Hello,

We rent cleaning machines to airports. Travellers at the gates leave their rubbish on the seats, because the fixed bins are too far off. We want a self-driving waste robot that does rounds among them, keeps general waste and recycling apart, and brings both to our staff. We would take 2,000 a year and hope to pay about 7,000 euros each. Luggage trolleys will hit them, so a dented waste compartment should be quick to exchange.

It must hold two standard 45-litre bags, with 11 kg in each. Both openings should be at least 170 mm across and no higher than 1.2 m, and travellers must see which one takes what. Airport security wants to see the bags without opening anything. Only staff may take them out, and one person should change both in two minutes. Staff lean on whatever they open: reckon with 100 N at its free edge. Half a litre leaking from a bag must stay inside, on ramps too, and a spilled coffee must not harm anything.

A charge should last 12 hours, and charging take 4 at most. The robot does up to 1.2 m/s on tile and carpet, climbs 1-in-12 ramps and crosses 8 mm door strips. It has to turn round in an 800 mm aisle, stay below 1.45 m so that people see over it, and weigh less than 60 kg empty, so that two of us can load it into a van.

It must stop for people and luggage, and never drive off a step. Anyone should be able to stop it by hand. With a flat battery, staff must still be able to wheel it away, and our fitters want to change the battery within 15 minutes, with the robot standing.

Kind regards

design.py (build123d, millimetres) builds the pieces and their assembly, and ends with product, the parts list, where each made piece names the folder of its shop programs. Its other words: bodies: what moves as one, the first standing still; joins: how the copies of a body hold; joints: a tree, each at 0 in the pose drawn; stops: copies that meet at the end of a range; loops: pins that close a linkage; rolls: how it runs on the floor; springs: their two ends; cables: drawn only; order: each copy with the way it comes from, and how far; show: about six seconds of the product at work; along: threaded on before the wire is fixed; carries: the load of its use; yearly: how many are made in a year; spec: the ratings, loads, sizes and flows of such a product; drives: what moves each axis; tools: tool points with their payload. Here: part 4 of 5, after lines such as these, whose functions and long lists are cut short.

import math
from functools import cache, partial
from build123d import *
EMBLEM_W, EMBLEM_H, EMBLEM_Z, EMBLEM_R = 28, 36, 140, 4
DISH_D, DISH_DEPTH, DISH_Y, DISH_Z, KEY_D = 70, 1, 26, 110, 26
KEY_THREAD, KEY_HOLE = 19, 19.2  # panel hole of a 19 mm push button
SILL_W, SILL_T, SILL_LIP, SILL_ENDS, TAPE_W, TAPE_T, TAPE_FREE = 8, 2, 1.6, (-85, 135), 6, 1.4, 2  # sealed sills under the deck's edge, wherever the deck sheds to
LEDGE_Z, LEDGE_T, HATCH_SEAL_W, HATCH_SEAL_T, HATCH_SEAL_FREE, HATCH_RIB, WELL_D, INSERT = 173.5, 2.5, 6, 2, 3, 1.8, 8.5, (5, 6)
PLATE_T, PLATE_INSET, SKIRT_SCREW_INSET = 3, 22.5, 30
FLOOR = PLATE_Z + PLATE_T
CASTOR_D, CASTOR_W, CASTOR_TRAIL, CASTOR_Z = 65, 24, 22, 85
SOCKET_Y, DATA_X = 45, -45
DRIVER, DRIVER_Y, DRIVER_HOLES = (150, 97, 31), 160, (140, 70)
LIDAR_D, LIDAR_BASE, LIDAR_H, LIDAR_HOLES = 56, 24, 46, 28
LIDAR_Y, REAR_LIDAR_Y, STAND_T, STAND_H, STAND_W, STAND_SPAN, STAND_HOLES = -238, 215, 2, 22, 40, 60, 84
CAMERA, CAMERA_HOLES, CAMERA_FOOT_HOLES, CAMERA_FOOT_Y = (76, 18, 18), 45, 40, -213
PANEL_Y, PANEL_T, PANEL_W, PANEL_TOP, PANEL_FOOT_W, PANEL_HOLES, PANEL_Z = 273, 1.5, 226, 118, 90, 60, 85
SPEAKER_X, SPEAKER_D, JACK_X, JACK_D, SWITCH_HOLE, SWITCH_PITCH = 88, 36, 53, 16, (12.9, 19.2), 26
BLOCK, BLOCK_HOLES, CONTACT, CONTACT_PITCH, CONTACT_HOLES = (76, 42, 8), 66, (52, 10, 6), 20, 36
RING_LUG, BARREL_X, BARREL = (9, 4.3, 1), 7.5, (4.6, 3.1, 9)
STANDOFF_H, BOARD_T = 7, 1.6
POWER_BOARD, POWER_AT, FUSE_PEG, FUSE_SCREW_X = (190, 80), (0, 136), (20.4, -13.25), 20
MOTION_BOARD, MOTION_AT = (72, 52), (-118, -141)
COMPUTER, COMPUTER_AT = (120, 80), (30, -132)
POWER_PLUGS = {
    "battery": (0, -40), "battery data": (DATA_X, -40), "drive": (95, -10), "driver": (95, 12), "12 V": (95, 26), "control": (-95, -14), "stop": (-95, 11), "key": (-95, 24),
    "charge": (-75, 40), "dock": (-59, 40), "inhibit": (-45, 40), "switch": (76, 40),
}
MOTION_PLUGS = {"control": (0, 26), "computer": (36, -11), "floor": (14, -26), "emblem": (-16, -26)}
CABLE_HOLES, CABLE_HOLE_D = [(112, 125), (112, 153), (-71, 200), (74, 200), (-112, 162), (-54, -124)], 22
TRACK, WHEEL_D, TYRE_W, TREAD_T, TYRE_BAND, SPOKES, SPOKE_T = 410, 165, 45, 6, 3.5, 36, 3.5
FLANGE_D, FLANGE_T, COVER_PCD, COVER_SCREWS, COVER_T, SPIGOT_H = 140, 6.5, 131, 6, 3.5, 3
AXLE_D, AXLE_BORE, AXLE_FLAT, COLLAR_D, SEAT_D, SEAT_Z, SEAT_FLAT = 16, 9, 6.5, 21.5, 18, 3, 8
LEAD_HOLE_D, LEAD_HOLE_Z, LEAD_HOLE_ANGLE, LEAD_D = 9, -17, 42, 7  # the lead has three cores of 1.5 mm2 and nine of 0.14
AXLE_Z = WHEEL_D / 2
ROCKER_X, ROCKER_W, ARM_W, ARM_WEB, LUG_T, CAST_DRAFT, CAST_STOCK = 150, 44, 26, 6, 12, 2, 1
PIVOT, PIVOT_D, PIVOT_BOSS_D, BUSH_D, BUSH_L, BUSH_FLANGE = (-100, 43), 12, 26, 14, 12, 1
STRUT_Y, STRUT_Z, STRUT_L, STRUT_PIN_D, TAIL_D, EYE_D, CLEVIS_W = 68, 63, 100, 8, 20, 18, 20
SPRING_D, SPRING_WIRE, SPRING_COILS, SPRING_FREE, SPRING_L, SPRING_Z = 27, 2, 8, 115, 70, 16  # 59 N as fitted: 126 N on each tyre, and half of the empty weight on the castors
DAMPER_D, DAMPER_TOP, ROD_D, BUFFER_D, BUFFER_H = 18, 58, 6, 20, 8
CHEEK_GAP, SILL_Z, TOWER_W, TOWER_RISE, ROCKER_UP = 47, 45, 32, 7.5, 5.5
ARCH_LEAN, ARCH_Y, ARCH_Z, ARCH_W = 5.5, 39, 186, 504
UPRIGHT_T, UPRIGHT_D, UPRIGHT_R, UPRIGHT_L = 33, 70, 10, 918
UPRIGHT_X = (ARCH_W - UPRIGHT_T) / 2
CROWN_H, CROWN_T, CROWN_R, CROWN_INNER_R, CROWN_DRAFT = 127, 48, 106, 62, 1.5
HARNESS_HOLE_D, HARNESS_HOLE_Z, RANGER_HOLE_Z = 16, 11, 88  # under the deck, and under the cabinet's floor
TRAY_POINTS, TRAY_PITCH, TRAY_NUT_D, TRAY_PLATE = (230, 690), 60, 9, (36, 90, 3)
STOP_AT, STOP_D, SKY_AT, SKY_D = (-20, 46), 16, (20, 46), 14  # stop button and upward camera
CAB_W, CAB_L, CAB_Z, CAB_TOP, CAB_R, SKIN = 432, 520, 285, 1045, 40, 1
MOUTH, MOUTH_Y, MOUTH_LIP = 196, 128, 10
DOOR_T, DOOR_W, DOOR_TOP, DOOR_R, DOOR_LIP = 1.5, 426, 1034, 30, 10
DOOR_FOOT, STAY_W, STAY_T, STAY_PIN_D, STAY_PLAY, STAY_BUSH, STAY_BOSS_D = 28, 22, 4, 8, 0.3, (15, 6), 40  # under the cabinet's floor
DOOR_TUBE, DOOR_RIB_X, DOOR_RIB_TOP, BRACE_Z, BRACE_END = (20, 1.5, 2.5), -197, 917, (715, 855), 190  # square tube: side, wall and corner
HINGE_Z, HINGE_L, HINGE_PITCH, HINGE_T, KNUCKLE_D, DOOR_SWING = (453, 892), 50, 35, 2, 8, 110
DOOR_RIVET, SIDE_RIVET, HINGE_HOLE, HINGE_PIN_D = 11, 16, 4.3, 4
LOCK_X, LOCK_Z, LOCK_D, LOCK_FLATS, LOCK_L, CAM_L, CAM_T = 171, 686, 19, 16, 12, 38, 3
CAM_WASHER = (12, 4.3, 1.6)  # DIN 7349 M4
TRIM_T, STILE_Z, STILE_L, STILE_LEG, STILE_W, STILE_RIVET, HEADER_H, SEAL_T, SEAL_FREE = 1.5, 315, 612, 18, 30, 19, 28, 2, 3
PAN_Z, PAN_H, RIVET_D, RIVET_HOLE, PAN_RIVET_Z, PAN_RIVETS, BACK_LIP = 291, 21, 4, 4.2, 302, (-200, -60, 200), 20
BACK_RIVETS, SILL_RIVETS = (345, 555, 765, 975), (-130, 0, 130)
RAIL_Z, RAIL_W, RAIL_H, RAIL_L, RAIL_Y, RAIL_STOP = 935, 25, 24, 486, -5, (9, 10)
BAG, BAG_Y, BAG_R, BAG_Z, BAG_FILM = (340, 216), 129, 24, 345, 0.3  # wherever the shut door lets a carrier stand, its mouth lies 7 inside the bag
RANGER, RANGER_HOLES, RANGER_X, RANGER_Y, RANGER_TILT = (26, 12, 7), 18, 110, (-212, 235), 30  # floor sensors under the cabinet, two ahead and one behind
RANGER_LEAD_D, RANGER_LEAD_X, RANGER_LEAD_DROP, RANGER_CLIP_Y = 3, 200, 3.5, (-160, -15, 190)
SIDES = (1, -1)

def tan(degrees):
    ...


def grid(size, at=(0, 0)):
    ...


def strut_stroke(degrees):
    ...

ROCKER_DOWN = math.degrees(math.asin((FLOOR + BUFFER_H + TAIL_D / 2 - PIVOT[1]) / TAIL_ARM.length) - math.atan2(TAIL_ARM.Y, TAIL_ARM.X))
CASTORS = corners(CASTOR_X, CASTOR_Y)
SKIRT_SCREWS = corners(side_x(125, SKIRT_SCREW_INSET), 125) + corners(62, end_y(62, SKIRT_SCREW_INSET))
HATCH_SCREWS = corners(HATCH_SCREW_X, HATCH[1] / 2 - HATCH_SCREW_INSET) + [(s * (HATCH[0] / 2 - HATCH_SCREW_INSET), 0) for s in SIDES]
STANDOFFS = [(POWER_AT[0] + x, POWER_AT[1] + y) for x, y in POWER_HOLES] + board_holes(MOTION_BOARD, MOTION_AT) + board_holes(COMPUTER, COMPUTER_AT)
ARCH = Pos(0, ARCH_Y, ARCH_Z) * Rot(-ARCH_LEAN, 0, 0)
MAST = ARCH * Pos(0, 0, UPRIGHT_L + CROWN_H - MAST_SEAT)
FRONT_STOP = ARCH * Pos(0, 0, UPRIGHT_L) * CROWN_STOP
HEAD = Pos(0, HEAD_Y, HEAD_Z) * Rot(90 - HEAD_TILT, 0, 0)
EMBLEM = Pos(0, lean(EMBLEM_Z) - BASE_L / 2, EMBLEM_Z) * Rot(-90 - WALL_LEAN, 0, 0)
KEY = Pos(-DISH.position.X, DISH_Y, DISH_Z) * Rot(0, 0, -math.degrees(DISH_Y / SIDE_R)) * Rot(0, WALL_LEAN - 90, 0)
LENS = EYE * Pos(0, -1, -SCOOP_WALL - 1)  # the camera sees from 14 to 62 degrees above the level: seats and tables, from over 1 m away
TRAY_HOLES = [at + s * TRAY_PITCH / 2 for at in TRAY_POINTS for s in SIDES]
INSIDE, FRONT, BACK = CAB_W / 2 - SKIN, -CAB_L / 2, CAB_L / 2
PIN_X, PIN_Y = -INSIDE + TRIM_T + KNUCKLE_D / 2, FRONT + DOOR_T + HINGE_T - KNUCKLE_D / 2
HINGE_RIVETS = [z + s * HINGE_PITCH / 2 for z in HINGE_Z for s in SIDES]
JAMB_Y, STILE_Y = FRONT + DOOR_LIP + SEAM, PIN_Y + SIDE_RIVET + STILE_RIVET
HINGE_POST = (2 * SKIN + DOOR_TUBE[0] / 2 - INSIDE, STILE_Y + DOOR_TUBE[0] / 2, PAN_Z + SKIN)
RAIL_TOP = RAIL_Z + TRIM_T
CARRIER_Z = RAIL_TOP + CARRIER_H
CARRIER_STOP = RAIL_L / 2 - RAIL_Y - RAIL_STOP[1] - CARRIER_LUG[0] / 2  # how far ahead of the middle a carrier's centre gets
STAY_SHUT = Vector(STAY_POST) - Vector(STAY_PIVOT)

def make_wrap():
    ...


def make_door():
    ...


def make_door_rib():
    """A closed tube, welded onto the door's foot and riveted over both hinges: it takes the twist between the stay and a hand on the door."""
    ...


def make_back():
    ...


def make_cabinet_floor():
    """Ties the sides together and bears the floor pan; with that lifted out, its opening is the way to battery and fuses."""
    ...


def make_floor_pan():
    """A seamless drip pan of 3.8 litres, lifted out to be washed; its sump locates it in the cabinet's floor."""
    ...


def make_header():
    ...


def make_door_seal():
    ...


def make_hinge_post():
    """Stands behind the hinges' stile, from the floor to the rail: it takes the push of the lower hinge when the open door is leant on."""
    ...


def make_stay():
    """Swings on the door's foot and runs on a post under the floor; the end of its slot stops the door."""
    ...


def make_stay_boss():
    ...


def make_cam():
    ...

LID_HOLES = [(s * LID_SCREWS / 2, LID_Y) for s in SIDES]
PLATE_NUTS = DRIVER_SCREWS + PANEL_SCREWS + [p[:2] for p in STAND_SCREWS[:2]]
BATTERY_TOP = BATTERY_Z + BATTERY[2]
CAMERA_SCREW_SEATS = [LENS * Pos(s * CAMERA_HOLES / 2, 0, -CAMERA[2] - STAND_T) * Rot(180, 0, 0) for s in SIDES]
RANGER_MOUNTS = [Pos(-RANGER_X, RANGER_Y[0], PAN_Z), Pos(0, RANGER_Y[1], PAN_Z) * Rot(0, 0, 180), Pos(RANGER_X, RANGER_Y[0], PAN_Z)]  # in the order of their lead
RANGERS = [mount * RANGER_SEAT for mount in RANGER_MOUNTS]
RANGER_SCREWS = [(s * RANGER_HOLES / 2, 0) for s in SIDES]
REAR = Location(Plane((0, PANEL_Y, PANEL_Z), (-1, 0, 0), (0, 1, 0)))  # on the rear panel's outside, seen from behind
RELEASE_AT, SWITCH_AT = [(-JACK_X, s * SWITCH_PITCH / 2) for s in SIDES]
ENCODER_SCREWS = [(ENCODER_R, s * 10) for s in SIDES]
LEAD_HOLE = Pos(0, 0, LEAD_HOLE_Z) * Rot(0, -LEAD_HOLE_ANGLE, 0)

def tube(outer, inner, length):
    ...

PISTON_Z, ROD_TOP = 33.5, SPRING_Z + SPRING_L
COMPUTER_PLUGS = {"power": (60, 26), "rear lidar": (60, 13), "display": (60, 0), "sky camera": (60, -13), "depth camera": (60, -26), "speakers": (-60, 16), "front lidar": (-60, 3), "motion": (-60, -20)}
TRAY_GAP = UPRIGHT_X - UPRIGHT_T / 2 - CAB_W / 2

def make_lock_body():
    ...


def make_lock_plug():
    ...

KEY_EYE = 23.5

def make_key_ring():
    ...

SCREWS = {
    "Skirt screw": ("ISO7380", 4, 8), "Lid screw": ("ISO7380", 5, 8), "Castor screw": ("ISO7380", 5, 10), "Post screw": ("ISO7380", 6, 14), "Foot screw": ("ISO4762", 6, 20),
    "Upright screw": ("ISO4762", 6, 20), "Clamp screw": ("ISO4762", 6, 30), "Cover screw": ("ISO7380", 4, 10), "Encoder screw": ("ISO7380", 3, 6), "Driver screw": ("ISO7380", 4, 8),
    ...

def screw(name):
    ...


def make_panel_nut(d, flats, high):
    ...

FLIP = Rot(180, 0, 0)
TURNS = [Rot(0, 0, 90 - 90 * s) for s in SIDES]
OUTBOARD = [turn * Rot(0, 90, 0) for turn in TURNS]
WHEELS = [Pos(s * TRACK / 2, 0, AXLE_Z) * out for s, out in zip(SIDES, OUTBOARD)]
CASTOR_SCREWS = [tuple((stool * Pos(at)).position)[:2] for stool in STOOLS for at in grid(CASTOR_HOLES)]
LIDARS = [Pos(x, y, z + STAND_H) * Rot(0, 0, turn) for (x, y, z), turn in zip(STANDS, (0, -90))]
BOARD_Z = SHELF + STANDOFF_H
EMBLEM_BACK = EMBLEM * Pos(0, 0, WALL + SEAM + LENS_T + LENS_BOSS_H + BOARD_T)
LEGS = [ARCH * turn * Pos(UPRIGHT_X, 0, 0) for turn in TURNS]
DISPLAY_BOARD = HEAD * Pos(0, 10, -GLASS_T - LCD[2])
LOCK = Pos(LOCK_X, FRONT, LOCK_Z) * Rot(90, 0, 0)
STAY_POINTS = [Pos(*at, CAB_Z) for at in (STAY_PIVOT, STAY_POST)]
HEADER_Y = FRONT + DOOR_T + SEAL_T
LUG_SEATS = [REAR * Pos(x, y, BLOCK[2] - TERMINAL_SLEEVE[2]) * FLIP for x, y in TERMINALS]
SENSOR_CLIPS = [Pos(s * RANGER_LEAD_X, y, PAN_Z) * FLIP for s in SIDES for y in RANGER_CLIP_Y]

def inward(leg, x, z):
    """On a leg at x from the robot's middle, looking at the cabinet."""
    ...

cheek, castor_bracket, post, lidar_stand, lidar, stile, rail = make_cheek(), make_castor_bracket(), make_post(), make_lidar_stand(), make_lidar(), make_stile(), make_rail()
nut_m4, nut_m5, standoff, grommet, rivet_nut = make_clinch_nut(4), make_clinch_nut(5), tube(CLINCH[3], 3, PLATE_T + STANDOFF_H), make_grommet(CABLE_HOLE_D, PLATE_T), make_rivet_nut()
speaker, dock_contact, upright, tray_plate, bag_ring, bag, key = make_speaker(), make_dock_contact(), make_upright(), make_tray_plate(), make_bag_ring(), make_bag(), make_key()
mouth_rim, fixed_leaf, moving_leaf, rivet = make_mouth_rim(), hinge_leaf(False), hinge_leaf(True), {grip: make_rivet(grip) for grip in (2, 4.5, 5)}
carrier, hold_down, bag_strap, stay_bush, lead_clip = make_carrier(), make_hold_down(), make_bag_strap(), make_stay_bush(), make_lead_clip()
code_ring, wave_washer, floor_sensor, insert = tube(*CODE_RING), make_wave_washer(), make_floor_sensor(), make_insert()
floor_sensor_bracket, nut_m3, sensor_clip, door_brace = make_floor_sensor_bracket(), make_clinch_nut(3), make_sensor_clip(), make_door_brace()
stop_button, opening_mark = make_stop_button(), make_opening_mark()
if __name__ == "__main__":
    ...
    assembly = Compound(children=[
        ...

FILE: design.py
        Pos(0, 0, 0) * make_wrap(),  # Cabinet wrap-1
        *[Pos(0, s * MOUTH_Y, CAB_TOP) * turn * mouth_rim for s in SIDES for turn in TURNS],  # Mouth rim
        Pos(0, -MOUTH_Y, CAB_TOP) * opening_mark,  # Waste mark-1
        Pos(0, MOUTH_Y, CAB_TOP) * opening_mark,  # Recycling mark-1
        Pos(0, 0, 0) * make_cabinet_floor(),  # Cabinet floor-1
        *[mount * floor_sensor_bracket for mount in RANGER_MOUNTS],  # Floor sensor bracket
        *[ranger * Pos(x, y, -TRIM_T) * FLIP * nut_m3 for ranger in RANGERS for x, y in RANGER_SCREWS],  # Bracket nut
        *[ranger * floor_sensor for ranger in RANGERS],  # Floor sensor
        *[ranger * Pos(x, y, RANGER[2]) * screw("Sensor screw") for ranger in RANGERS for x, y in RANGER_SCREWS],  # Sensor screw
        *[place * sensor_clip for place in SENSOR_CLIPS],  # Sensor clip
        Pos(0, 0, PAN_Z + SKIN) * make_floor_pan(),  # Floor pan-1
        Pos(0, 0, 0) * make_back(),  # Cabinet back-1
        Pos(0, HEADER_Y, 0) * make_header(),  # Header-1
        Pos(0, HEADER_Y, CAB_TOP - HEADER_H + 7) * Rot(90, 0, 0) * make_door_seal(),  # Door seal-1
        Pos(-INSIDE, STILE_Y, STILE_Z) * stile,  # Stile-1
        Pos(HINGE_POST) * make_hinge_post(),  # Hinge post-1
        Pos(INSIDE, JAMB_Y, STILE_Z) * Rot(0, 0, 180) * stile,  # Stile-2
        *[Pos(s * INSIDE, RAIL_Y, RAIL_Z) * turn * rail for s, turn in zip(SIDES, TURNS)],  # Rail
        *[Pos(0, RAIL_Y, RAIL_TOP) * turn * hold_down for turn in TURNS],  # Hold-down
        *[Pos(s * CAB_W / 2, y, PAN_RIVET_Z) * out * rivet[2] for s, out in zip(SIDES, OUTBOARD) for y in PAN_RIVETS],  # Pan rivet
        *[Pos(s * CAB_W / 2, BACK - BACK_LIP / 2 - 1, z) * out * rivet[2] for s, out in zip(SIDES, OUTBOARD) for z in BACK_RIVETS],  # Back rivet
        *[Pos(x, BACK, PAN_RIVET_Z) * Rot(-90, 0, 0) * rivet[2] for x in SILL_RIVETS],  # Sill rivet
        *[inward(leg, INSIDE, z) * tray_plate for leg in LEGS for z in TRAY_POINTS],  # Tray plate
        *[inward(leg, INSIDE - TRAY_PLATE[2], z) * screw("Tray screw") for leg in LEGS for z in TRAY_HOLES],  # Tray screw
        *[Pos(PIN_X, PIN_Y, z) * fixed_leaf for z in HINGE_Z],  # Fixed leaf
        *[Pos(PIN_X, PIN_Y, z) * moving_leaf for z in HINGE_Z],  # Moving leaf
        *[Pos(-CAB_W / 2, PIN_Y + SIDE_RIVET, z) * OUTBOARD[1] * rivet[4.5] for z in HINGE_RIVETS],  # Hinge rivet
        Pos(0, 0, 0) * make_door(),  # Door-1
        Pos(0, 0, 0) * make_door_rib(),  # Door rib-1
        *[Pos(0, FRONT + DOOR_T + DOOR_TUBE[0] / 2, z) * door_brace for z in BRACE_Z],  # Door brace
        *[Pos(PIN_X + DOOR_RIVET, FRONT, z) * Rot(90, 0, 0) * rivet[5] for z in HINGE_RIVETS],  # Door rivet
        STAY_POINTS[0] * Pos(0, 0, DOOR_T) * nut_m5,  # Door nut-1
        STAY_POINTS[1] * make_stay_boss(),  # Stay boss-1
        STAY_POINTS[0] * Pos(0, 0, -STAY_PLAY) * Rot(0, 0, math.degrees(math.atan2(STAY_SHUT.Y, STAY_SHUT.X))) * make_stay(),  # Stay-1
        *[place * stay_bush for place in STAY_POINTS],  # Stay bush
        *[place * Pos(0, 0, -STAY_BUSH[1]) * FLIP * screw("Stay screw") for place in STAY_POINTS],  # Stay screw
        LOCK * make_lock_body(),  # Lock body-1
        LOCK * make_lock_plug(),  # Lock plug-1
        LOCK * Pos(0, 0, -DOOR_T) * FLIP * make_panel_nut(LOCK_D, 22, 4),  # Lock nut-1
        LOCK * Pos(0, 0, -LOCK_L - 0.1) * make_cam(),  # Cam-1
        LOCK * Pos(0, 0, -LOCK_L - CAM_T - 0.1) * FLIP * tube(*CAM_WASHER),  # Cam washer-1
        LOCK * Pos(0, 0, -LOCK_L - CAM_T - 0.1 - CAM_WASHER[2]) * FLIP * screw("Cam screw"),  # Cam screw-1
        LOCK * key,  # Key-1
        LOCK * Pos(0, -10.3, KEY_EYE) * make_key_ring(),  # Key ring-1
        LOCK * Pos(0, -20.6, KEY_EYE) * Rot(-90, 0, 0) * Pos(0, 0, -KEY_EYE) * key,  # Key-2
        *[Pos(0, s * BAG_Y, CARRIER_Z) * carrier for s in (-1, 1)],  # Bag carrier
        *[Pos(0, s * BAG_Y, CARRIER_Z) * bag_ring for s in (-1, 1)],  # Bag ring
        *[Pos(0, s * BAG_Y, CARRIER_Z) * bag_strap for s in (-1, 1)],  # Bag strap
        Pos(0, -BAG_Y, CARRIER_Z) * bag,  # Waste bag-1
        Pos(0, BAG_Y, CARRIER_Z) * bag,  # Recycling bag-1
    ])


# The product
X, Y, Z = (1, 0, 0), (0, 1, 0), (0, 0, 1)
LEFT_RIGHT = list(zip((1, 2), SIDES, ("left", "right")))
CASTOR_NAMES = ("front left castor", "front right castor", "rear left castor", "rear right castor")


def xyz(point, times=1):
    return [round(times * v, 3) + 0 for v in (point.position if isinstance(point, Location) else Vector(point))]


def z_of(place, times=1):
    return xyz(Plane(place).z_dir, times)


def some(name, count, batch=1):
    """The copies of the batch-th set of count."""
    return [f"{name}-{(batch - 1) * count + k + 1}" for k in range(count)]


def put(copies, way=None, travel=30, **more):
    copies = [copies] if isinstance(copies, str) else copies
    return {"put": copies, **({"from": xyz(way), "travel": travel} if way is not None else {}), **more}


def group(name, *steps):
    return {"group": name, "steps": list(steps)}


def thread(d, pitch, start, end, male=False):
    return {"male": male, "d": d, "pitch": pitch, "from": xyz(start), "to": xyz(end)}


def made(name, material, finish, **more):
    return {name: {"folder": name.lower().replace(" ", "_").replace("-", "_"), "material": material, "finish": finish, **more}}


def bought(name, what, material=None, finish=None, grams=None, **more):
    return {name: {"bought": what, **{k: v for k, v in (("material", material), ("finish", finish), ("grams", grams)) if v}, **more}}


def panel_nut(name, d, high, material="brass C360", finish="nickel"):
    return bought(name, f"panel nut M{d} x 1", material, finish, threads=[thread(d, 1, (0, 0, high), (0, 0, 0))])


S235, S304, AL5052, BLACK, WHITE = "mild steel S235", "stainless steel 304", "aluminium 5052-H32", "#17181a", "#f1efe9"
DAMPER = "oil damper with spring seat, 100 mm between eyes"
MOTOR = "frameless outer-rotor servo motor 105 x 22, 24 V 160 W, 0.83 N m/A, 0.3 ohm, 8 N m at 9.6 A, 15 N m at 18 A, with Hall sensors"
ENCODER = "magnetic ring encoder 5 V, 1400 lines"
CASTOR = "65 mm swivel castor with polyurethane tread on a nylon wheel, ball races and tall housing, 40 kg"
HINGE = "stainless butt hinge 50 mm, 2 thick"
CAM_LOCK = "cam lock 19 mm, quarter turn"
PIECES = [
    made("Bottom plate", S235, "black paint"), made("Battery bay", S235, "black paint"), made("Cheek", S235, "black paint"), made("Castor bracket", S235, "black paint"),
    made("Battery lid", AL5052, "aluminium"), made("Battery pad", "foam", "black foam"), made("Post", "aluminium 6061-T6", "black paint"), made("Support plate", AL5052, "aluminium"),
    *[made(f"{side} foot", S235, "zinc steel") for side in ("Left", "Right")], made("Lidar stand", AL5052, "black paint"), made("Camera bracket", AL5052, "aluminium"),
    made("Drain pipe", S304, "black paint"), made("Hatch", "PC-ABS", f"{BLACK} plastic"), made("Hatch seal", "foam", "black foam"), made("Head plate", AL5052, "aluminium"),
    made("Rear panel", S235, "black paint"), made("Contact block", "acetal (POM)", "black plastic"), made("Dock contact", "brass C360", "nickel"),
    made("Power board", "FR4", "green"), made("Motion board", "FR4", "green"), made("Emblem board", "FR4", "white"),
    made("Rocker", "aluminium A356", "aluminium"), made("Axle clamp", "aluminium 6061-T6", "aluminium"), made("Spring", "spring steel", "blackened steel"),
    *[made(name, "free-cutting steel 11SMnPb30", "blackened steel") for name in ("Pivot pin", "Strut pin", "Clevis pin")], made("Strut spacer", "acetal (POM)", "white plastic"),
    made("Axle", "steel C45", "steel"), made("Rotor shell", "aluminium A380", "aluminium"), made("Motor cover", "aluminium A380", "aluminium"), made("Tyre", "TPU", "#3a3b3d plastic"),
    made("Skirt", "ABS", "#9b9a98 plastic"), made("Nose", "ABS", "#9b9a98 plastic"), made("Shell", "PC-ABS", f"{WHITE} plastic"), made("Deck", "PC-ABS", f"{BLACK} plastic"),
    made("Lidar cap", "PC-ABS", f"{BLACK} plastic"), made("Camera window", "acrylic", "#0c0d10 plastic"), made("Emblem lens", "PC", "#5fb4ff plastic"),
    made("Upright", "aluminium 6063-T6", f"{WHITE} paint"), made("Crown", "aluminium A356", f"{WHITE} paint"), made("Head bracket", AL5052, "aluminium"),
    made("Head shell", "PC-ABS", f"{BLACK} plastic"), made("Bezel", "PC-ABS", f"{BLACK} plastic"), made("Neck", "PC-ABS", f"{BLACK} plastic"),
    *[made(name, S304, "stainless steel") for name in ("Cabinet wrap", "Mouth rim", "Cabinet back", "Cabinet floor", "Header", "Stile", "Rail", "Hold-down", "Tray plate", "Door", "Door rib", "Door brace", "Hinge post", "Cam", "Stay", "Stay boss", "Floor sensor bracket")],
    made("Bag carrier", AL5052, "aluminium"), made("Bag ring", "ABS", "dark grey plastic"), made("Floor pan", "HDPE", f"{BLACK} plastic"),
    made("Stay bush", "brass C360", "brass"), made("Door seal", "foam", "black foam"), made("Display gasket", "foam", "black foam"),
    *[bought(name, f"{kind} {'' if kind == 'TAPPING' else 'M'}{d}x{length}") for name, (kind, d, length) in SCREWS.items()],
    *[bought(name, f"RIVET {RIVET_D}x{grip}", finish="stainless steel") for name, grip in (("Pan rivet", 2), ("Back rivet", 2), ("Sill rivet", 2), ("Door rivet", 5), ("Hinge rivet", 4.5))],
    *[bought(f"{name} nut", "CLINCH M5") for name in ("Lid", "Castor")], *[bought(f"{name} nut", "CLINCH M4") for name in ("Skirt", "Plate", "Sensor", "Head")],
    *[bought(f"{name} nut", f"CLINCH M{d}", "stainless steel 420", "stainless steel") for name, d in (("Door", 5), ("Bracket", 3))],  # hardened, as sold for stainless sheet
    bought("Standoff", f"STANDOFF M3x{PLATE_T + STANDOFF_H}"), bought("Hatch insert", f"INSERT M4x{INSERT[1]}"),
    *[bought(f"{name} mark", f"self-adhesive printed label 320 x 240 with a 200 mm opening, and the pictogram for {kind} on either side of it", "PC", f"{colour} plastic")
      for name, kind, colour in (("Waste", "general waste", BLACK), ("Recycling", "recycling", "#d9b62c"))],
    *[bought(f"{end} seal", f"self-adhesive closed-cell foam tape {TAPE_W} x {TAPE_FREE}", "foam", "black foam") for end in ("Front", "Rear")],
    bought("Wave washer", "three-wave bearing preload washer 15.3 x 20.4 x 0.35, 1 high when free, 60 N at 0.5 mm", "spring steel", "blackened steel", flexible=True),
    bought("Terminal sleeve", "tinned brass spacer 4.3 x 7 x 9", "brass C360", "nickel"), bought("Ring lug", "tinned crimp ring lug M4 for 2.5 mm2, angled", "copper", "nickel"), bought("Terminal washer", "DIN137 M4"),
    bought("Pivot clip", "DIN6799 9"), bought("Strut clip", "DIN6799 6"), bought("Clevis clip", "DIN6799 6"), bought("Buffer", f"FOOT {BUFFER_D}x{BUFFER_H}"),
    *[bought(f"{name} bearing {ring} ring", f"BEARING {number}") for name, number in (("Hub", 6002), ("Cover", 6003)) for ring in ("inner", "outer")],
    bought("Rivet nut", "blind rivet nut M6 with spacer head", S304, "stainless steel", threads=[thread(6, 1, (0, 0, TRAY_GAP), (0, 0, -12))]),
    bought("Cam washer", "heavy washer DIN 7349 M4", S304, "stainless steel"), bought("Grommet", "cable grommet for a 22 mm hole", "rubber EPDM", "black rubber"),
    bought("Harness grommet", "cable grommet for a 16 mm hole", "rubber EPDM", "black rubber"), bought("Lead sleeve", f"cable sleeve for a {LEAD_HOLE_D} mm hole", "silicone", "black rubber"),
    bought("Lead clip", f"self-adhesive clip for a {LEAD_D} mm lead", "PA6", "black plastic"), bought("Sensor clip", f"self-adhesive clip for two {RANGER_LEAD_D} mm leads", "PA6", "black plastic"),
    bought("Blanking plug", "blanking plug for a 16 mm hole", "rubber EPDM", f"{WHITE} plastic"),
    panel_nut("Socket nut", JACK_D, 3), panel_nut("Key nut", KEY_THREAD, 3), panel_nut("Stop nut", STOP_D, 3), panel_nut("Lens nut", SKY_D, 3, finish="black paint"), panel_nut("Lock nut", LOCK_D, 4),
    bought("Bush", "flanged polymer plain bush 12 x 14 x 12", "acetal (POM)", "dark grey plastic"),
    bought("Damper", DAMPER, "aluminium 6061-T6", "black paint", 45), bought("Damper rod", DAMPER, "steel C45", "chrome", 18, threads=[thread(ROD_D, 1, (0, 0, ROD_TOP + 7), (0, 0, ROD_TOP), True)]),
    bought("Strut eye", "damper eye M6 with spring seat", "aluminium 6061-T6", "black paint", 12, threads=[thread(ROD_D, 1, (0, 0, ROD_TOP), (0, 0, ROD_TOP + 8.5))]),
    bought("Bump stop", "damper bump stop for a 6 mm rod", "rubber NR", "black rubber"),
    bought("Stator", MOTOR, "electrical steel M400-50A", "copper", 1050, threads=[thread(3, 0.5, (x, y, SEAT_Z), (x, y, SEAT_Z + 5)) for x, y in ENCODER_SCREWS]),
    bought("Magnet ring", MOTOR, "steel C45", "nickel", 280), bought("Encoder head", f"head of a {ENCODER}", "PBT-GF30", "black plastic", 5),
    bought("Code ring", f"70-pole ring 42 x 54 x 2 of a {ENCODER}", "stainless steel 430", "dark grey plastic", 11),
    bought("Castor head", CASTOR, "zinc", "black paint", 170), bought("Castor fork", CASTOR, S235, "zinc steel", 170), bought("Castor wheel", CASTOR, "PA6", "dark grey plastic", 95),
    bought("Battery", "LiFePO4 battery pack 25.6 V 20 Ah with protection board, thermistor, charge gauge on CAN, XT60 socket and handle", "ABS", "#24508f plastic", 4600),
    bought("Servo driver", "two-channel servo driver 24 V, 15 A rated and 30 A peak a channel, CAN, with a safety enable input and short-circuit braking on loss of enable or supply, which a dry contact releases", "aluminium 6063-T6", "black paint", 450),
    bought("Computer", "navigation computer 12 V 12 W with guarded fan, Wi-Fi, 4G and audio amplifier", "aluminium 6063-T6", "dark grey paint", 220),
    bought("Lidar", "360 degree lidar 5 V 2 W", "ABS", "black plastic", 120, threads=[thread(3, 0.5, (x, y, 0), (x, y, 6)) for x, y in grid((LIDAR_HOLES, LIDAR_HOLES))]),
    bought("Depth camera", "depth camera USB 5 V 2 W", "aluminium 6061-T6", "black paint", 55, threads=[thread(3, 0.5, *[(s * CAMERA_HOLES / 2, 0, z - CAMERA[2]) for z in (0, 6)]) for s in SIDES]),
    bought("Floor sensor", "8 x 8 zone time-of-flight sensor 5 V 0.5 W, CAN, 45 degree field", "ABS", "black plastic", 4),
    bought("Sky camera", "infrared camera module USB 5 V 1 W", "ABS", "black plastic", 18, threads=[thread(SKY_D, 1, (0, 0, 7), (0, 0, 0), True)]),
    bought("Display", "10.1 inch LCD with touch glass, 5 V 4 W", "glass", "#0b0c12 plastic", 330), bought("Display board", "display driver board 5 V 1 W", "FR4", "green", 20),
    bought("Speaker", "loudspeaker 36 mm, 4 ohm 3 W", S235, "black paint", 30), bought("Main switch", "SWITCH rocker"),
    bought("Release switch", "snap-in rocker switch 21 x 15, double pole, 30 V 3 A", "PA6", "red plastic", 5),
    bought("Charging socket", "charging socket GX16, three poles, 30 V 10 A", "zinc", "nickel", 18, threads=[thread(JACK_D, 1, (0, 0, -18), (0, 0, 0), True)]),
    bought("Power key", "flat push button 19 mm, 24 V 1 A", "ABS", "dark grey plastic", 8, threads=[thread(KEY_THREAD, 1, (0, 0, -8), (0, 0, 0), True)]),
    bought("Stop button", "emergency stop button 16 mm, latching, two normally closed contacts, 30 V 3 A", "PA6", "red plastic", 22, threads=[thread(STOP_D, 1, (0, 0, -28), (0, 0, 0), True)]),
    bought("Fixed leaf", HINGE, S304, "stainless steel"), bought("Moving leaf", HINGE, S304, "stainless steel"),
    bought("Lock body", CAM_LOCK, "zinc", "chrome", 16, threads=[thread(LOCK_D, 1, (0, 0, 0.1 - LOCK_L), (0, 0, 0), True)]),
    bought("Lock plug", CAM_LOCK, "zinc", "chrome", 11, threads=[thread(4, 0.7, (0, 0, -LOCK_L - CAM_T), (0, 0, 5 - LOCK_L))]),
    bought("Key", "key with plastic bow", "nickel silver", "black plastic", 7), bought("Key ring", "split key ring 18 mm", "spring steel", "nickel"),
    bought("Bag strap", "endless rubber strap 8 x 3, 780 round unstretched", "rubber EPDM", "black rubber"),
    bought("Waste bag", "bin bag 45 l", "LDPE", "#a9a396 plastic", 25, prop=True, flexible=True), bought("Recycling bag", "bin bag 45 l", "LDPE", "#d9b62c plastic", 25, prop=True, flexible=True),
]

BODIES, JOINS, JOINTS, STOPS, LOOPS, SPRINGS, SIDE_STEPS = {"frame": ["Bottom plate-1"]}, [], [], [], [], [], []

for n, s, side in LEFT_RIGHT:
    one, out, top = (lambda name: f"{name}-{n}"), (s, 0, 0), (s * ROCKER_X, STRUT_Y, STRUT_Z + STRUT_L)
    inboard, hub_bearing, cover_bearing = (-s, 0, 0), *[[one(f"{name} bearing {ring} ring") for ring in ("inner", "outer")] for name in ("Hub", "Cover")]
    BODIES |= {
        f"{side} rocker": [*map(one, ("Rocker", "Axle clamp", "Axle", "Lead sleeve", "Stator", "Encoder head", "Wave washer", "Clevis pin", "Clevis clip")), hub_bearing[0], cover_bearing[0], *some("Bush", 2, n), *some("Clamp screw", 4, n), *some("Encoder screw", 2, n)],
        f"{side} wheel": [*map(one, ("Rotor shell", "Magnet ring", "Motor cover", "Code ring", "Tyre")), hub_bearing[1], cover_bearing[1], *some("Cover screw", COVER_SCREWS, n)],
        f"{side} damper": [one("Damper"), one("Spring")],
        f"{side} damper rod": [*map(one, ("Damper rod", "Strut eye", "Bump stop")), *some("Strut spacer", 2, n)],
    }
    JOINS += [[spacer, one("Strut eye"), "press"] for spacer in some("Strut spacer", 2, n)]
    JOINS += [[bush, one("Rocker"), "press"] for bush in some("Bush", 2, n)] + [[cheek, "Bottom plate-1", "weld"] for cheek in some("Cheek", 2, n)] + [
        [one("Stator"), one("Axle"), "press"], [one("Code ring"), one("Motor cover"), "glue"], [hub_bearing[1], one("Rotor shell"), "press"],
        [cover_bearing[1], one("Motor cover"), "press"], [one("Magnet ring"), one("Rotor shell"), "glue"], [one("Tyre"), one("Rotor shell"), "glue"], [one("Buffer"), "Bottom plate-1", "glue"],
        [one("Lead sleeve"), one("Axle"), "press"], [one("Lead clip"), "Battery bay-1", "glue"], [one("Harness grommet"), one("Upright"), "snap"],
        [one("Bump stop"), one("Damper rod"), "press"], [one("Rail"), "Cabinet wrap-1", "weld"], [one("Hold-down"), one("Rail"), "weld"], [one("Stile"), "Cabinet wrap-1", "weld"], [one("Speaker"), "Rear panel-1", "glue"],
    ]
    JOINTS += [  # the strut's swing and the damper's stroke follow the rocker
        {"name": f"{side} suspension", "type": "hinge", "on": "frame", "moves": f"{side} rocker", "at": [s * ROCKER_X, *PIVOT], "axis": X, "range": [round(ROCKER_DOWN, 2), ROCKER_UP]},
        {"name": f"{side} wheel", "type": "hinge", "on": f"{side} rocker", "moves": f"{side} wheel", "at": [s * TRACK / 2, 0, AXLE_Z], "axis": X},
        {"name": f"{side} strut", "type": "hinge", "on": f"{side} rocker", "moves": f"{side} damper", "at": [s * ROCKER_X, STRUT_Y, STRUT_Z], "axis": X, "range": [-8, 8]},
        {"name": f"{side} damper", "type": "slide", "on": f"{side} damper", "moves": f"{side} damper rod", "at": top, "axis": Z, "range": [round(strut_stroke(a), 2) for a in (ROCKER_UP, ROCKER_DOWN)]},
    ]
    STOPS += [{"joint": f"{side} suspension", "at": round(ROCKER_DOWN, 2), "between": [one("Rocker"), one("Buffer")]}, {"joint": f"{side} suspension", "at": ROCKER_UP, "between": [one("Damper"), one("Bump stop")]}]
    LOOPS += [{"between": [f"{side} damper rod", "frame"], "at": top, "axis": X}]
    SPRINGS += [{"copy": one("Spring"), "from": [f"{side} damper", [*top[:2], STRUT_Z + SPRING_Z]], "to": [f"{side} damper rod", [*top[:2], STRUT_Z + ROD_TOP]]}]
    SIDE_STEPS += [
        group(f"{side} axle", put(one("Axle")), put(one("Lead sleeve"), z_of(WHEELS[n - 1] * LEAD_HOLE), 20)),
        group(f"{side} stator", put(one("Stator")), put(one("Encoder head"), inboard), put(some("Encoder screw", 2, n), inboard), put(f"@{side} axle", inboard, 60), put(one("Wave washer"), out)),
        group(f"{side} cover", put(one("Motor cover")), put(cover_bearing, out, 20), put(one("Code ring"), out)),
        group(f"{side} motor", put(one("Rotor shell")), put(one("Tyre"), out, 55), put(hub_bearing, inboard, 50), put(one("Magnet ring"), inboard, 40), put(f"@{side} stator", inboard, 50),
              put(f"@{side} cover", inboard, 70), put(some("Cover screw", COVER_SCREWS, n), inboard)),
        group(f"{side} strut", put([one("Damper"), one("Damper rod")]), put(one("Bump stop"), Z), put(one("Spring"), Z, 85), put(one("Strut eye"), Z),
              *[put(spacer, (k, 0, 0), 20) for spacer, k in zip(some("Strut spacer", 2, n), SIDES)]),
        group(f"{side} drive", put(one("Rocker")), *[put(bush, (k, 0, 0), 20) for bush, k in zip(some("Bush", 2, n), SIDES)], put(f"@{side} strut", Z), put(one("Clevis pin"), out), put(one("Clevis clip"), (0, 0, -1), 15),
              put(f"@{side} motor", Z), put(one("Axle clamp"), Z), put(some("Clamp screw", 4, n), Z)),
        put(f"@{side} drive", Z, 180), put([one("Pivot pin"), one("Strut pin")], out, 65), put([one("Pivot clip"), one("Strut clip")], Z, 20),
    ]
for n, (name, (x, y)) in enumerate(zip(CASTOR_NAMES, CASTORS), 1):
    BODIES |= {name: [f"Castor fork-{n}"], f"{name} wheel": [f"Castor wheel-{n}"]}
    JOINS += [[f"Castor bracket-{n}", "Bottom plate-1", "weld"], [f"Sensor nut-{n}", "Support plate-1", "press"]]
    JOINS += [[nut, f"Castor bracket-{n}", "press"] for nut in some("Castor nut", 4, n)]
    JOINTS += [
        {"name": name, "type": "hinge", "on": "frame", "moves": name, "at": [x, y, CASTOR_Z], "axis": Z},
        {"name": f"{name} wheel", "type": "hinge", "on": name, "moves": f"{name} wheel", "at": [x, y + CASTOR_TRAIL, CASTOR_D / 2], "axis": X},
    ]
BODIES |= {
    "door": ["Door-1", "Door rib-1", *some("Door brace", len(BRACE_Z)), "Lock body-1", "Lock nut-1", *some("Moving leaf", 2), *some("Door rivet", 4), "Door nut-1", "Stay bush-1", "Stay screw-1"],
    "stay": ["Stay-1"],
    "lock": ["Lock plug-1", "Cam-1", "Cam washer-1", "Cam screw-1"],
    "key": ["Key-1", "Key ring-1", "Key-2"],
    "front carrier": ["Bag carrier-1", "Bag ring-1", "Bag strap-1", "Waste bag-1"],
    "rear carrier": ["Bag carrier-2", "Bag ring-2", "Bag strap-2", "Recycling bag-1"],
}
JOINS += [
    *[[nut, "Bottom plate-1", "press"] for nut in some("Skirt nut", len(SKIRT_SCREWS)) + some("Plate nut", len(PLATE_NUTS))], *[[nut, "Head bracket-1", "press"] for nut in some("Head nut", 4)],
    *[[rivet, held, "stake"] for n in (1, 2) for rivet in some("Door rivet", 2, n) for held in ("Door-1", f"Moving leaf-{n}", "Door rib-1")],
    ["Door nut-1", "Door-1", "press"], ["Door rib-1", "Door-1", "weld"], ["Stay boss-1", "Cabinet floor-1", "weld"], ["Floor pan-1", "Cabinet floor-1", "rests"], ["Bag strap-1", "Waste bag-1", "clamp"], ["Bag strap-2", "Recycling bag-1", "clamp"],
    ["Battery bay-1", "Bottom plate-1", "weld"], ["Battery pad-1", "Battery lid-1", "glue"], ["Main switch-1", "Rear panel-1", "snap"], ["Emblem lens-1", "Shell-1", "glue"], ["Camera window-1", "Deck-1", "glue"],
    ["Display gasket-1", "Bezel-1", "glue"], ["Display-1", "Display gasket-1", "glue"], ["Display board-1", "Display-1", "glue"], ["Header-1", "Cabinet wrap-1", "weld"], ["Door seal-1", "Header-1", "glue"],
    *[[nut, "Support plate-1", "press"] for nut in some("Lid nut", len(LID_HOLES))], *[[insert, "Deck-1", "press"] for insert in some("Hatch insert", len(HATCH_SCREWS))],
    ["Hatch seal-1", "Deck-1", "glue"], ["Front seal-1", "Shell-1", "glue"], ["Rear seal-1", "Shell-1", "glue"],
    *[join for brace in some("Door brace", len(BRACE_Z)) for join in ([brace, "Door rib-1", "weld"], [brace, "Door-1", "glue"])],  # bonded, so that the door's face shows no welds
    *[join for n in (1, 2, 3) for join in ([f"Floor sensor bracket-{n}", "Cabinet floor-1", "weld"], *[[nut, f"Floor sensor bracket-{n}", "press"] for nut in some("Bracket nut", 2, n)])],  # spot-welded
    *[[clip, "Cabinet floor-1", "glue"] for clip in some("Sensor clip", len(SENSOR_CLIPS))], ["Harness grommet-3", "Upright-2", "snap"], ["Blanking plug-1", "Upright-1", "snap"],
    *[["Hinge post-1", held, "weld"] for held in ("Stile-1", "Cabinet floor-1", "Rail-2")], ["Drain pipe-1", "Bottom plate-1", "weld"], ["Release switch-1", "Rear panel-1", "snap"],
    ["Key ring-1", "Key-1", "linked"], ["Key-2", "Key ring-1", "linked"],
    ["Waste mark-1", "Cabinet wrap-1", "glue"], ["Recycling mark-1", "Cabinet wrap-1", "glue"],
    ["Stop button-2", "Crown-1", "glue"],  # screwed in with thread-locking compound, so that turning it to release doesn't loosen it
    *[[rim, "Cabinet wrap-1", "weld"] for rim in some("Mouth rim", 4)], *[[f"Bag ring-{n}", f"Bag carrier-{n}", "rests"] for n in (1, 2)], ["Waste bag-1", "Bag ring-1", "rests"], ["Recycling bag-1", "Bag ring-2", "rests"],
    *[[standoff, "Support plate-1", "press"] for standoff in some("Standoff", len(STANDOFFS))], *[[grommet, "Support plate-1", "snap"] for grommet in some("Grommet", len(CABLE_HOLES))],
    *[[nut, f"Upright-{n}", "crimp"] for n in (1, 2) for nut in some("Rivet nut", len(TRAY_HOLES), n)],
]
JOINTS += [
    {"name": "door", "type": "hinge", "on": "frame", "moves": "door", "at": [PIN_X, PIN_Y, HINGE_Z[0]], "axis": [0, 0, -1], "range": [0, DOOR_SWING], "after": {"lock": 90}},
    {"name": "lock", "type": "hinge", "on": "door", "moves": "lock", "at": xyz(LOCK), "axis": Y, "range": [0, 90], "holds_by": ["Lock body-1", "Lock plug-1"]},
    {"name": "key", "type": "slide", "on": "lock", "moves": "key", "at": xyz(LOCK), "axis": [0, -1, 0], "range": [0, 12], "comes_out": True},
    {"name": "stay", "type": "hinge", "on": "door", "moves": "stay", "at": xyz(STAY_POINTS[0]), "axis": Z, "range": [-10, 110]},  # it follows the door
    *[{"name": name, "type": "slide", "on": "frame", "moves": name, "at": [0, y, CARRIER_Z], "axis": [0, -1, 0], "range": [0, CARRIER_STOP + y], "lifts_off": True, "after": {"lock": 90, "door": DOOR_SWING, **first}}
      for name, y, first in (("front carrier", -BAG_Y, {}), ("rear carrier", BAG_Y, {"front carrier": CAB_L}))],  # at its stop a carrier is lifted 5 mm and taken out; the front one goes first
]
LOOPS += [{"between": ["stay", "frame"], "type": "slot", "at": xyz(STAY_POINTS[1]), "axis": Z, "along": xyz(STAY_SHUT.normalized())}]
STOPS += [{"joint": "door", "at": DOOR_SWING, "between": ["Stay-1", "Stay bush-2"]}, {"joint": "lock", "at": 90, "between": ["Lock body-1", "Lock plug-1"]}]
STOPS += [{"joint": name, "at": CARRIER_STOP + y, "between": [f"Bag carrier-{n}", "Rail-1"]} for n, name, y in ((1, "front carrier", -BAG_Y), (2, "rear carrier", BAG_Y))]

BELOW, AHEAD, LEANING = (0, 0, -1), (0, -1, 0), z_of(ARCH)
OVER_A_WHEEL = {f"Castor screw-{k + 1}": x - CASTORS[k // 4][0] for k, (x, y) in enumerate(CASTOR_SCREWS) if (Vector(x, y - CASTOR_TRAIL) - Vector(CASTORS[k // 4])).length < CASTOR_W / 2}  # the fitter swivels the fork aside for these
ORDER = [
    put("Bottom plate-1"), put(some("Skirt nut", len(SKIRT_SCREWS)), Z), put(some("Plate nut", len(PLATE_NUTS)), BELOW), put("Battery bay-1", Z), put(some("Cheek", 4), Z), put("Drain pipe-1", Z),
    *[step for n in (1, 2, 3, 4) for step in (group(f"bracket {n}", put(f"Castor bracket-{n}"), put(some("Castor nut", 4, n), Z)), put(f"@bracket {n}", Z))],
    *[put(f"Lead clip-{n}", path=[[s * 3, 0, 0], [s * 3, 0, 70]]) for n, s, _ in LEFT_RIGHT], put(some("Buffer", 2), Z), *[put([f"Castor {part}-{n}" for part in ("head", "fork", "wheel")], BELOW, 110) for n in (1, 2, 3, 4)],
    put([name for name in some("Castor screw", 16) if name not in OVER_A_WHEEL], BELOW, 80), *[put(name, path=[[0, 0, -12], [math.copysign(18, x), 0, 0], [0, 0, -70]]) for name, x in OVER_A_WHEEL.items()],
    *SIDE_STEPS, put("Servo driver-1", Z, 100), put(some("Driver screw", 4), Z),
    *[group(f"lidar {n}", put(f"Lidar stand-{n}"), put(f"Lidar-{n}", Z), put(some("Lidar screw", 4, n), BELOW)) for n in (1, 2)], put("@lidar 1", Z), put(some("Stand screw", 2), Z),
    group("contacts", put("Contact block-1"), put(some("Dock contact", 2), Y), put(some("Contact screw", 4), AHEAD), *[put(some(name, 2), AHEAD) for name in ("Terminal sleeve", "Ring lug", "Terminal washer", "Terminal screw")]),
    group("rear panel", put("Rear panel-1"), put("@contacts", Y), put(some("Block screw", 2), AHEAD), put(["Charging socket-1", "Main switch-1", "Release switch-1"], Y), put("Socket nut-1", AHEAD), put(some("Speaker", 2), AHEAD)),
    put("@rear panel", Z, 100), put(some("Panel screw", 2), Z), put(some("Post", 8), Z, 110), put(some("Post screw", 8), BELOW),
    group("depth camera", put("Camera bracket-1"), put("Depth camera-1", z_of(CAMERA_SCREW_SEATS[0], -1)), put(some("Camera screw", 2), z_of(CAMERA_SCREW_SEATS[0]))),
    group("electronics", put("Support plate-1"), put(some("Sensor nut", 4) + some("Lid nut", len(LID_HOLES)) + some("Standoff", len(STANDOFFS)), BELOW), put(some("Grommet", len(CABLE_HOLES)), Z), put(["Power board-1", "Motion board-1", "Computer-1"], Z),
          put(some("Board screw", len(STANDOFFS)), Z), put("@depth camera", Z), put(some("Bracket screw", 2), Z), put("@lidar 2", Z), put(some("Stand screw", 2, 2), Z)),
    put("@electronics", Z, 80), put(some("Post screw", 4, 3), Z),
    *[step for n, s, side in LEFT_RIGHT for step in (group(f"{side} leg", put(f"Upright-{n}"), put(f"Harness grommet-{n}", (-s, 0, 0)), put(f"{side.title()} foot-1", z_of(ARCH, -1)), put(some("Upright screw", 4, n), z_of(ARCH, -1))), put(f"@{side} leg", Z, 60))],
    *[put([f"Foot screw-{n}", f"Foot screw-{n + 2}"], path=[[0, 0, 25], [s * 60, 0, 25]]) for n, s, _ in LEFT_RIGHT], put("Skirt-1", BELOW, 70), put(some("Skirt screw", 8), BELOW), put("Nose-1", AHEAD, 120), put(some("Nose screw", 2), Z),
    group("emblem", put("Emblem lens-1"), put("Emblem board-1", z_of(EMBLEM)), put(some("Emblem screw", 2), z_of(EMBLEM))),
    group("shell", put("Shell-1"), put("@emblem", z_of(EMBLEM)), put("Power key-1", z_of(KEY)), put("Key nut-1", z_of(KEY, -1)), put(["Front seal-1", "Rear seal-1"], Z)),
    put("@shell", path=[[0, 0, 8], xyz(LEANING, 1100)]),
    group("deck", put("Deck-1"), put("Camera window-1", Z), put("Lidar cap-1", Z), put(some("Cap screw", 3), BELOW), put(some("Hatch insert", len(HATCH_SCREWS)), Z), put("Hatch seal-1", Z)),
    put("@deck", LEANING, 1000), put(some("Deck screw", 4), BELOW, 130), put("Blanking plug-1", (-1, 0, 0)), put("Harness grommet-3", X),
    *[put(some("Rivet nut", len(TRAY_HOLES), n), (-s, 0, 0)) for n, s, _ in LEFT_RIGHT], group("crown", put("Crown-1"), put("Stop button-2", z_of(FRONT_STOP), 40)), put("@crown", LEANING, 110), *[put(some("Tenon screw", 2, n), (-s, 0, 0)) for n, s, _ in LEFT_RIGHT],
    group("head bracket", put("Head bracket-1"), put(some("Head nut", 4), z_of(HEAD, -1), 10)),
    put("@head bracket", LEANING), put(some("Mast screw", 2), LEANING), put("Head shell-1", z_of(HEAD)), put("Head plate-1", z_of(HEAD)), put(some("Head screw", 4), z_of(HEAD)),
    group("screen", put("Bezel-1"), put("Display gasket-1", z_of(HEAD)), put("Display-1", z_of(HEAD)), put("Display board-1", z_of(HEAD, -1))), put("@screen", z_of(HEAD)), put(some("Bezel screw", 4), z_of(HEAD, -1)),
    group("neck", put("Neck-1"), put("Stop button-1", LEANING, 40), put(["Stop nut-1", "Sky camera-1"], z_of(ARCH, -1), 45), put("Lens nut-1", LEANING)),
    put("@neck", Plane(ARCH).y_dir, 120), put(some("Neck screw", 2), z_of(ARCH, -1)),
    group("battery lid", put("Battery lid-1"), put("Battery pad-1", BELOW)),  # in service these come up through the cabinet's floor; the open door draws the stay out of their way
    put("Battery-1", Z, 300), put("@battery lid", Z, 200), put(some("Lid screw", len(LID_HOLES)), Z), put("Hatch-1", Z, 150), put(some("Hatch screw", len(HATCH_SCREWS)), Z),
    *[group(f"sensor bracket {n}", put(f"Floor sensor bracket-{n}"), put(some("Bracket nut", 2, n), z_of(ranger, -1), 10)) for n, ranger in enumerate(RANGERS, 1)],
    group("floor", put("Cabinet floor-1"), put("Stay boss-1", BELOW), *[put(f"@sensor bracket {n}", BELOW) for n in (1, 2, 3)]), *[group(f"rail {n}", put(f"Rail-{n}"), put(f"Hold-down-{n}", Z)) for n in (1, 2)],
    group("door frame", put("Door rib-1"), put(some("Door brace", len(BRACE_Z)), X)),
    group("door", put("Door-1"), put("Door nut-1", Z), *[put([f"Fixed leaf-{n}", f"Moving leaf-{n}"], Y) for n in (1, 2)], put("@door frame", Y, 40), put(some("Door rivet", 4), AHEAD),
          put(["Lock body-1", "Lock plug-1"], AHEAD), put("Lock nut-1", Y)),
    group("cabinet", put("Cabinet wrap-1"), put(some("Mouth rim", 4), Z), put("Header-1", AHEAD), put("@rail 1", Y, 520), put("@rail 2", Y, 520), put(some("Stile", 2), AHEAD, 60), put("@floor", BELOW),
          *[put(some("Pan rivet", len(PAN_RIVETS), n), (s, 0, 0)) for n, s, _ in LEFT_RIGHT], put("Hinge post-1", path=[[40, 0, 0], [0, 0, 30], [0, -100, 0]]), put("Door seal-1", AHEAD), put("@door", AHEAD, 60), put(some("Hinge rivet", 4), (-1, 0, 0)),
          put("Cam-1", Y), put("Cam washer-1", Y), put("Cam screw-1", Y), put("Stay-1", BELOW), put(some("Stay bush", 2), BELOW), put(some("Stay screw", 2), BELOW),
          *[step for n, ranger in enumerate(RANGERS, 1) for step in (put(f"Floor sensor-{n}", z_of(ranger)), put(some("Sensor screw", 2, n), z_of(ranger)))], put(some("Sensor clip", len(SENSOR_CLIPS)), BELOW), put(["Waste mark-1", "Recycling mark-1"], Z)),
    put("@cabinet", AHEAD, 600), *[step for n, s, _ in LEFT_RIGHT for step in (put(some("Tray plate", 2, n), (-s, 0, 0)), put(some("Tray screw", 4, n), (-s, 0, 0)))],
    *[group(name, put(f"Bag carrier-{n}"), put(f"Bag ring-{n}", Z), put(bag, Z, 680), put(f"Bag strap-{n}", in_place="wound")) for n, name, bag in ((1, "front carrier", "Waste bag-1"), (2, "rear carrier", "Recycling bag-1"))],
    put("Floor pan-1", path=[[0, 0, 28], [0, 520, 0]]), put("@front carrier", path=[[0, 0, 5], [0, 530, 0]]), put("@rear carrier", path=[[0, 0, 5], [0, 270, 0]]),
    put("Cabinet back-1", Y), *[put(some("Back rivet", len(BACK_RIVETS), n), (s, 0, 0)) for n, s, _ in LEFT_RIGHT], put(some("Sill rivet", 3), Y),
    group("keys", put(some("Key", 2)), put("Key ring-1", in_place="threaded")), put("@keys", AHEAD),
]


def lay(d, points, finish="black rubber", bodies=()):
    """A cable along straight runs with round bends; bodies names what carries its first corners."""
    points, through = [Vector(xyz(p)) for p in points], []
    ways = [(b - a).normalized() for a, b in zip(points, points[1:])]
    for k, point in enumerate(points):
        body, before, after = bodies[k] if k < len(bodies) else "frame", ways[max(k - 1, 0)], ways[min(k, len(ways) - 1)]
        reach = 3.3 * d * tan(before.get_angle(after) / 2)
        through += [[body, xyz(point - before * reach), xyz(before)], [body, xyz(point + after * reach), xyz(after)]][:2 if reach > 0.01 else 1]
    return {"d": d, "finish": finish, "through": through}


def plug(at, size, plugs, depth, name, out=0, aside=0):
    """Where a lead ends, depth inside a board's socket, or a point out in front of it."""
    x, y = plugs[name]
    out = out or -depth
    endwise = abs(y) == size[1] / 2
    x, y = (x + aside, y + out * math.copysign(1, y)) if endwise else (x + out * math.copysign(1, x), y + aside)
    return Vector(at[0] + x, at[1] + y, PLUG_Z)


def down(hole, z, aside=(0, 0)):
    """Through a grommet of the support plate."""
    x, y = Vector(CABLE_HOLES[hole]).X + aside[0], Vector(CABLE_HOLES[hole]).Y + aside[1]
    return [(x, y, PLUG_Z), (x, y, z)]


def up_the_arch(side, y, hole_y, exit_x):
    """Under the deck to an upright, up it, and through the crown to the window under the head."""
    x, top = side * (UPRIGHT_X + 2), UPRIGHT_L + CROWN_H - CROWN_T / 2
    bow = [(x, y, top - 48), (x - side * 48, y, top)]
    return [(side * 150, ARCH_Y - 12 + hole_y, 176), *[ARCH * Pos(at) for at in [(side * 202, hole_y, HARNESS_HOLE_Z), (x, hole_y, HARNESS_HOLE_Z), (x, y, 80), *bow, (exit_x, 1, top)]]]


PLUG_Z, POLES = BOARD_Z + BOARD_T + 4.5, ((3.6, "red rubber"), (-3.6, "black rubber"))
POWER, MOTION, BRAIN = (partial(plug, *board) for board in ((POWER_AT, POWER_BOARD, POWER_PLUGS, 7), (MOTION_AT, MOTION_BOARD, MOTION_PLUGS, 5), (COMPUTER_AT, COMPUTER, COMPUTER_PLUGS, 0)))
DRIVER_TOP, SPEAKER_TOP = FLOOR + DRIVER[2] + 4, (PANEL_Y - 15, PANEL_Z + 11)
EMBLEM_LEAD = [MOTION("emblem"), MOTION("emblem", 30), (-100, -245, PLUG_Z), (0, -245, EMBLEM_Z), EMBLEM_BACK * Pos(0, 0, 6)]
RANGER_PLUG = lambda k, side, out=0: (RANGERS[k] * Pos(side * (RANGER[0] / 2 + out), 0, RANGER[2] / 2)).position
RANGER_LANES, RANGER_LEAD_Z = [s * (RANGER_LEAD_D + 0.2) / 2 - RANGER_LEAD_X for s in (-1, 1)], PAN_Z - RANGER_LEAD_DROP
RANGER_FRONT, RANGER_REAR = RANGER_PLUG(0, 1).Y, RANGER_PLUG(1, 1).Y
RELEASE_POLE = lambda side, depth: REAR * Pos(RELEASE_AT[0] + side * 3.25, RELEASE_AT[1] - 3.5, -depth)
# Electrics
# 25.6 V, 20 Ah battery (40 A): XT60 leads to the power board, and a CAN lead with its charge, current and temperature. Socket and dock contacts charge it (29.2 V, 8 A) through a twin diode and a 10 A fuse.
# A 1 kilohm bleed on each inlet takes the diode's leakage, so an idle inlet reads low and the dock's bars lie dead. The dock leads' lugs are clamped to the bars through brass sleeves.
# Main switch, the first contact of each stop button and a relay that the charger's plug or the release switch opens lie in series with that relay's coil and with the driver's precharge.
# The motion board switches the precharge (22 ohm, behind a 0.2 A resettable fuse) on for half a second, and closes the relay only if the rail has risen. It measures the stop loop, the drive rail, the dock and the socket.
# The driver's enable needs both the stop buttons' second contacts, in series, so that a welded relay can't keep the wheels driven, and the motion board's RUN.
# Shut down, or after a stop until the screen is answered, the driver has neither supply nor enable.
# Each motor: one lead from the servo driver through the hollow axle, with three phases, Hall sensors and encoder. The driver brakes and holds them; there is no friction brake.
# Without enable or supply it shorts their windings (680 N per m/s): the tyres' grip then stops the loaded robot in 0.35 to 0.55 m on the level, and on a 5 degree ramp it creeps at 0.09 m/s.
# The release switch on the rear panel lifts that short, with no need of supply, so that the robot can be wheeled by hand; its second pole opens the stop loop meanwhile.
# Logic, 3 A fuse of its own: the power key starts both converters, and the motion board holds them on until the computer has shut down.
# 12 V, 3 A: the computer with its fan. Its USB ports feed and read both lidars, the depth camera, the sky camera and the display; its amplifier drives the speakers.
# 5 V, 1 A, in the control lead: the motion board with its inertial sensor, the emblem and the three floor sensors. It has a serial link to the computer, and CAN to driver, battery and floor sensors, on whose drop or toe it stops.
# The floor sensors' lead leaves the right upright under the cabinet, where it has a coupling, and runs from sensor to sensor, clear of the door's stay.
# No two signal leads of the power board have the same plug: 12 V has a Micro-Fit, the main switch an XA, the power key a PH, and the XH plugs differ in their number of pins.
# The leads in the arch, USB too, end in keyed crimp housings of 8 x 5 at most, which pass the grommets. They are drawn into each upright and into the crown on the bench, and coupled under the tenons as the crown goes on.
CABLES = [
    *[lay(d, [(x, SOCKET_Y, BATTERY_TOP + 6), (x, SOCKET_Y, PLUG_Z + 18), (x, SOCKET_Y + 22, PLUG_Z + 18), POWER(name, 10, aside), POWER(name, 0, aside)], finish)
      for d, name, aside, finish in [(4, "battery", -x, finish) for x, finish in POLES] + [(3, "battery data", 0, "grey rubber")] for x in [POWER(name, 0, aside).X]],
    *[lay(4, [POWER("drive", 0, y), *down(0, 98, (0, y + 1)), (58, 140 + y, 98), (58, 140 + y, DRIVER_TOP)], finish) for y, finish in POLES],
    lay(3, [POWER("driver"), *down(1, 108, (0, -4)), (-10, 149, 108), (-10, 135, 90), (-10, 135, DRIVER_TOP)], "grey rubber"),
    lay(5, [POWER("charge"), *down(2, 108, (-4, 0)), (-JACK_X, 200, PANEL_Z), REAR * Pos(JACK_X, 0, -18)]),
    lay(2, [POWER("inhibit"), POWER("inhibit", 8), *down(2, 112, (2, -6)), (5 - JACK_X, 194, PANEL_Z), REAR * Pos(JACK_X - 5, 0, -18)], "grey rubber"),
    *[lay(3, [POWER("dock", 0, s * 2.5), POWER("dock", 10, s * 2.5), *down(2, 118, (3, 2 + s * 2.5)), (-36, 202 + s * 2.5, PANEL_Z + s * CONTACT_PITCH / 2), lug * Pos(BARREL_X, 0, 40),
              lug * Pos(BARREL_X, 0, RING_LUG[2] + 2)], finish) for s, lug, (_, finish) in zip(SIDES, LUG_SEATS, POLES)],
    lay(4, [POWER("switch"), *down(3, 108, (2, 0)), (JACK_X, 200, PANEL_Z + SWITCH_AT[1]), REAR * Pos(*SWITCH_AT, -17)]),
    lay(2, [RELEASE_POLE(-1, 17), RELEASE_POLE(-1, 32), (44, 226, 98), (20, 175, 98), (20, 140, 98), (20, 140, DRIVER_TOP)], "grey rubber"),
    lay(2, [RELEASE_POLE(1, 17), RELEASE_POLE(1, 28), (25, 245, PANEL_Z), (-40, 245, PANEL_Z), REAR * Pos(JACK_X - 3, -5, -28), REAR * Pos(JACK_X - 3, -5, -18)], "grey rubber"),
    lay(4, [POWER("stop"), POWER("stop", 15), (-110, 122, 158), (-110, 30, 150), *up_the_arch(-1, 6, 3, -14), MAST * Pos(-14, 1, 16), MAST * Pos(STOP_AT[0], STOP_AT[1] - STOP_D / 2, 16)], "yellow rubber"),
    lay(3, [FRONT_STOP * Pos(0, -6, -28), FRONT_STOP * Pos(0, -6, -38.5), FRONT_STOP * Pos(155, -6, -36), MAST * Pos(-5, 1, 24), MAST * Pos(STOP_AT[0], STOP_AT[1] - STOP_D / 2, 24)], "yellow rubber"),
    lay(4, [POWER("12 V"), POWER("12 V", 20), BRAIN("power", 25), BRAIN("power")], "red rubber"),
    lay(6, [POWER("control"), POWER("control", 23), MOTION("control")], "grey rubber"),
    lay(4, [MOTION("computer"), BRAIN("motion")]),
    lay(3, [POWER("key"), *down(4, 112, (0, -2)), (-135, 120, 112), (-242, 120, 112), (-242, DISH_Y, DISH_Z), KEY * Pos(0, 0, -8)], "grey rubber"),
    *[lay(1.6, [xyz(Vector(xyz(point)) + (0, 0, s)) for point in EMBLEM_LEAD], finish) for s, (_, finish) in zip(SIDES, POLES)],
    lay(RANGER_LEAD_D, [MOTION("floor"), MOTION("floor", 12), (-170, -179, 160), (-170, 24, 182), *[ARCH * Pos(x, -3, z) for x, z in ((-202, HARNESS_HOLE_Z), (-UPRIGHT_X, HARNESS_HOLE_Z), (-UPRIGHT_X, RANGER_HOLE_Z), (RANGER_LANES[0], RANGER_HOLE_Z))],
                        (RANGER_LANES[0], 10, RANGER_LEAD_Z), (RANGER_LANES[0], RANGER_FRONT, RANGER_LEAD_Z), RANGER_PLUG(0, -1, 20), RANGER_PLUG(0, -1)]),
    lay(RANGER_LEAD_D, [RANGER_PLUG(0, 1), RANGER_PLUG(0, 1, 15), (RANGER_PLUG(0, 1, 15).X, -185, RANGER_LEAD_Z), (RANGER_LANES[1], -185, RANGER_LEAD_Z), (RANGER_LANES[1], RANGER_REAR, RANGER_LEAD_Z), RANGER_PLUG(1, 1, 20), RANGER_PLUG(1, 1)]),
    lay(RANGER_LEAD_D, [RANGER_PLUG(1, -1), RANGER_PLUG(1, -1, 20), (RANGER_LEAD_X, RANGER_REAR, RANGER_LEAD_Z), (RANGER_LEAD_X, RANGER_FRONT, RANGER_LEAD_Z), RANGER_PLUG(2, 1, 20), RANGER_PLUG(2, 1)]),
    lay(4, [BRAIN("front lidar"), *down(5, 108, (0, -5)), (-30, -170, 58), (0, -170, 58), LIDARS[0] * Pos(0, LIDAR_D / 2 + 3, 8)]),
    lay(4, [BRAIN("depth camera"), BRAIN("depth camera", 20), LENS * Pos(110, 0, -CAMERA[2] / 2), LENS * Pos(CAMERA[0] / 2, 0, -CAMERA[2] / 2)]),
    lay(4, [BRAIN("rear lidar"), BRAIN("rear lidar", 30), (120, REAR_LIDAR_Y, PLUG_Z), LIDARS[1] * Pos(0, 62, 8), LIDARS[1] * Pos(0, LIDAR_D / 2 + 3, 8)]),
    *[lay(1.6, [BRAIN("speakers", 0, k), BRAIN("speakers", 8, k), *down(5, 119, (0, 3 + k)), (k - 100, k - 121, 119), (k - 100, SPEAKER_TOP[0] + pole, 119), (s * SPEAKER_X, SPEAKER_TOP[0] + pole, 119),
                (s * SPEAKER_X, SPEAKER_TOP[0] + pole, SPEAKER_TOP[1])], finish) for s in SIDES for pole, (_, finish) in zip(SIDES, POLES) for k in [2 * s + pole]],
    lay(4, [BRAIN("display"), BRAIN("display", 35), (125, -70, 154), (125, 23, 154), *up_the_arch(1, -6, -3, 3), MAST * Pos(3, 1, 23), HEAD * Pos(0, 43.5, -10.6), DISPLAY_BOARD * Pos(0, 21, -4.6)]),
    lay(4, [BRAIN("sky camera"), BRAIN("sky camera", 8), BRAIN("sky camera", 28) + (0, 0, 13), (118, 31, 159), *up_the_arch(1, 6, 3, 14), MAST * Pos(14, 1, 26), MAST * Pos(SKY_AT[0], SKY_AT[1] - 12, 26)]),
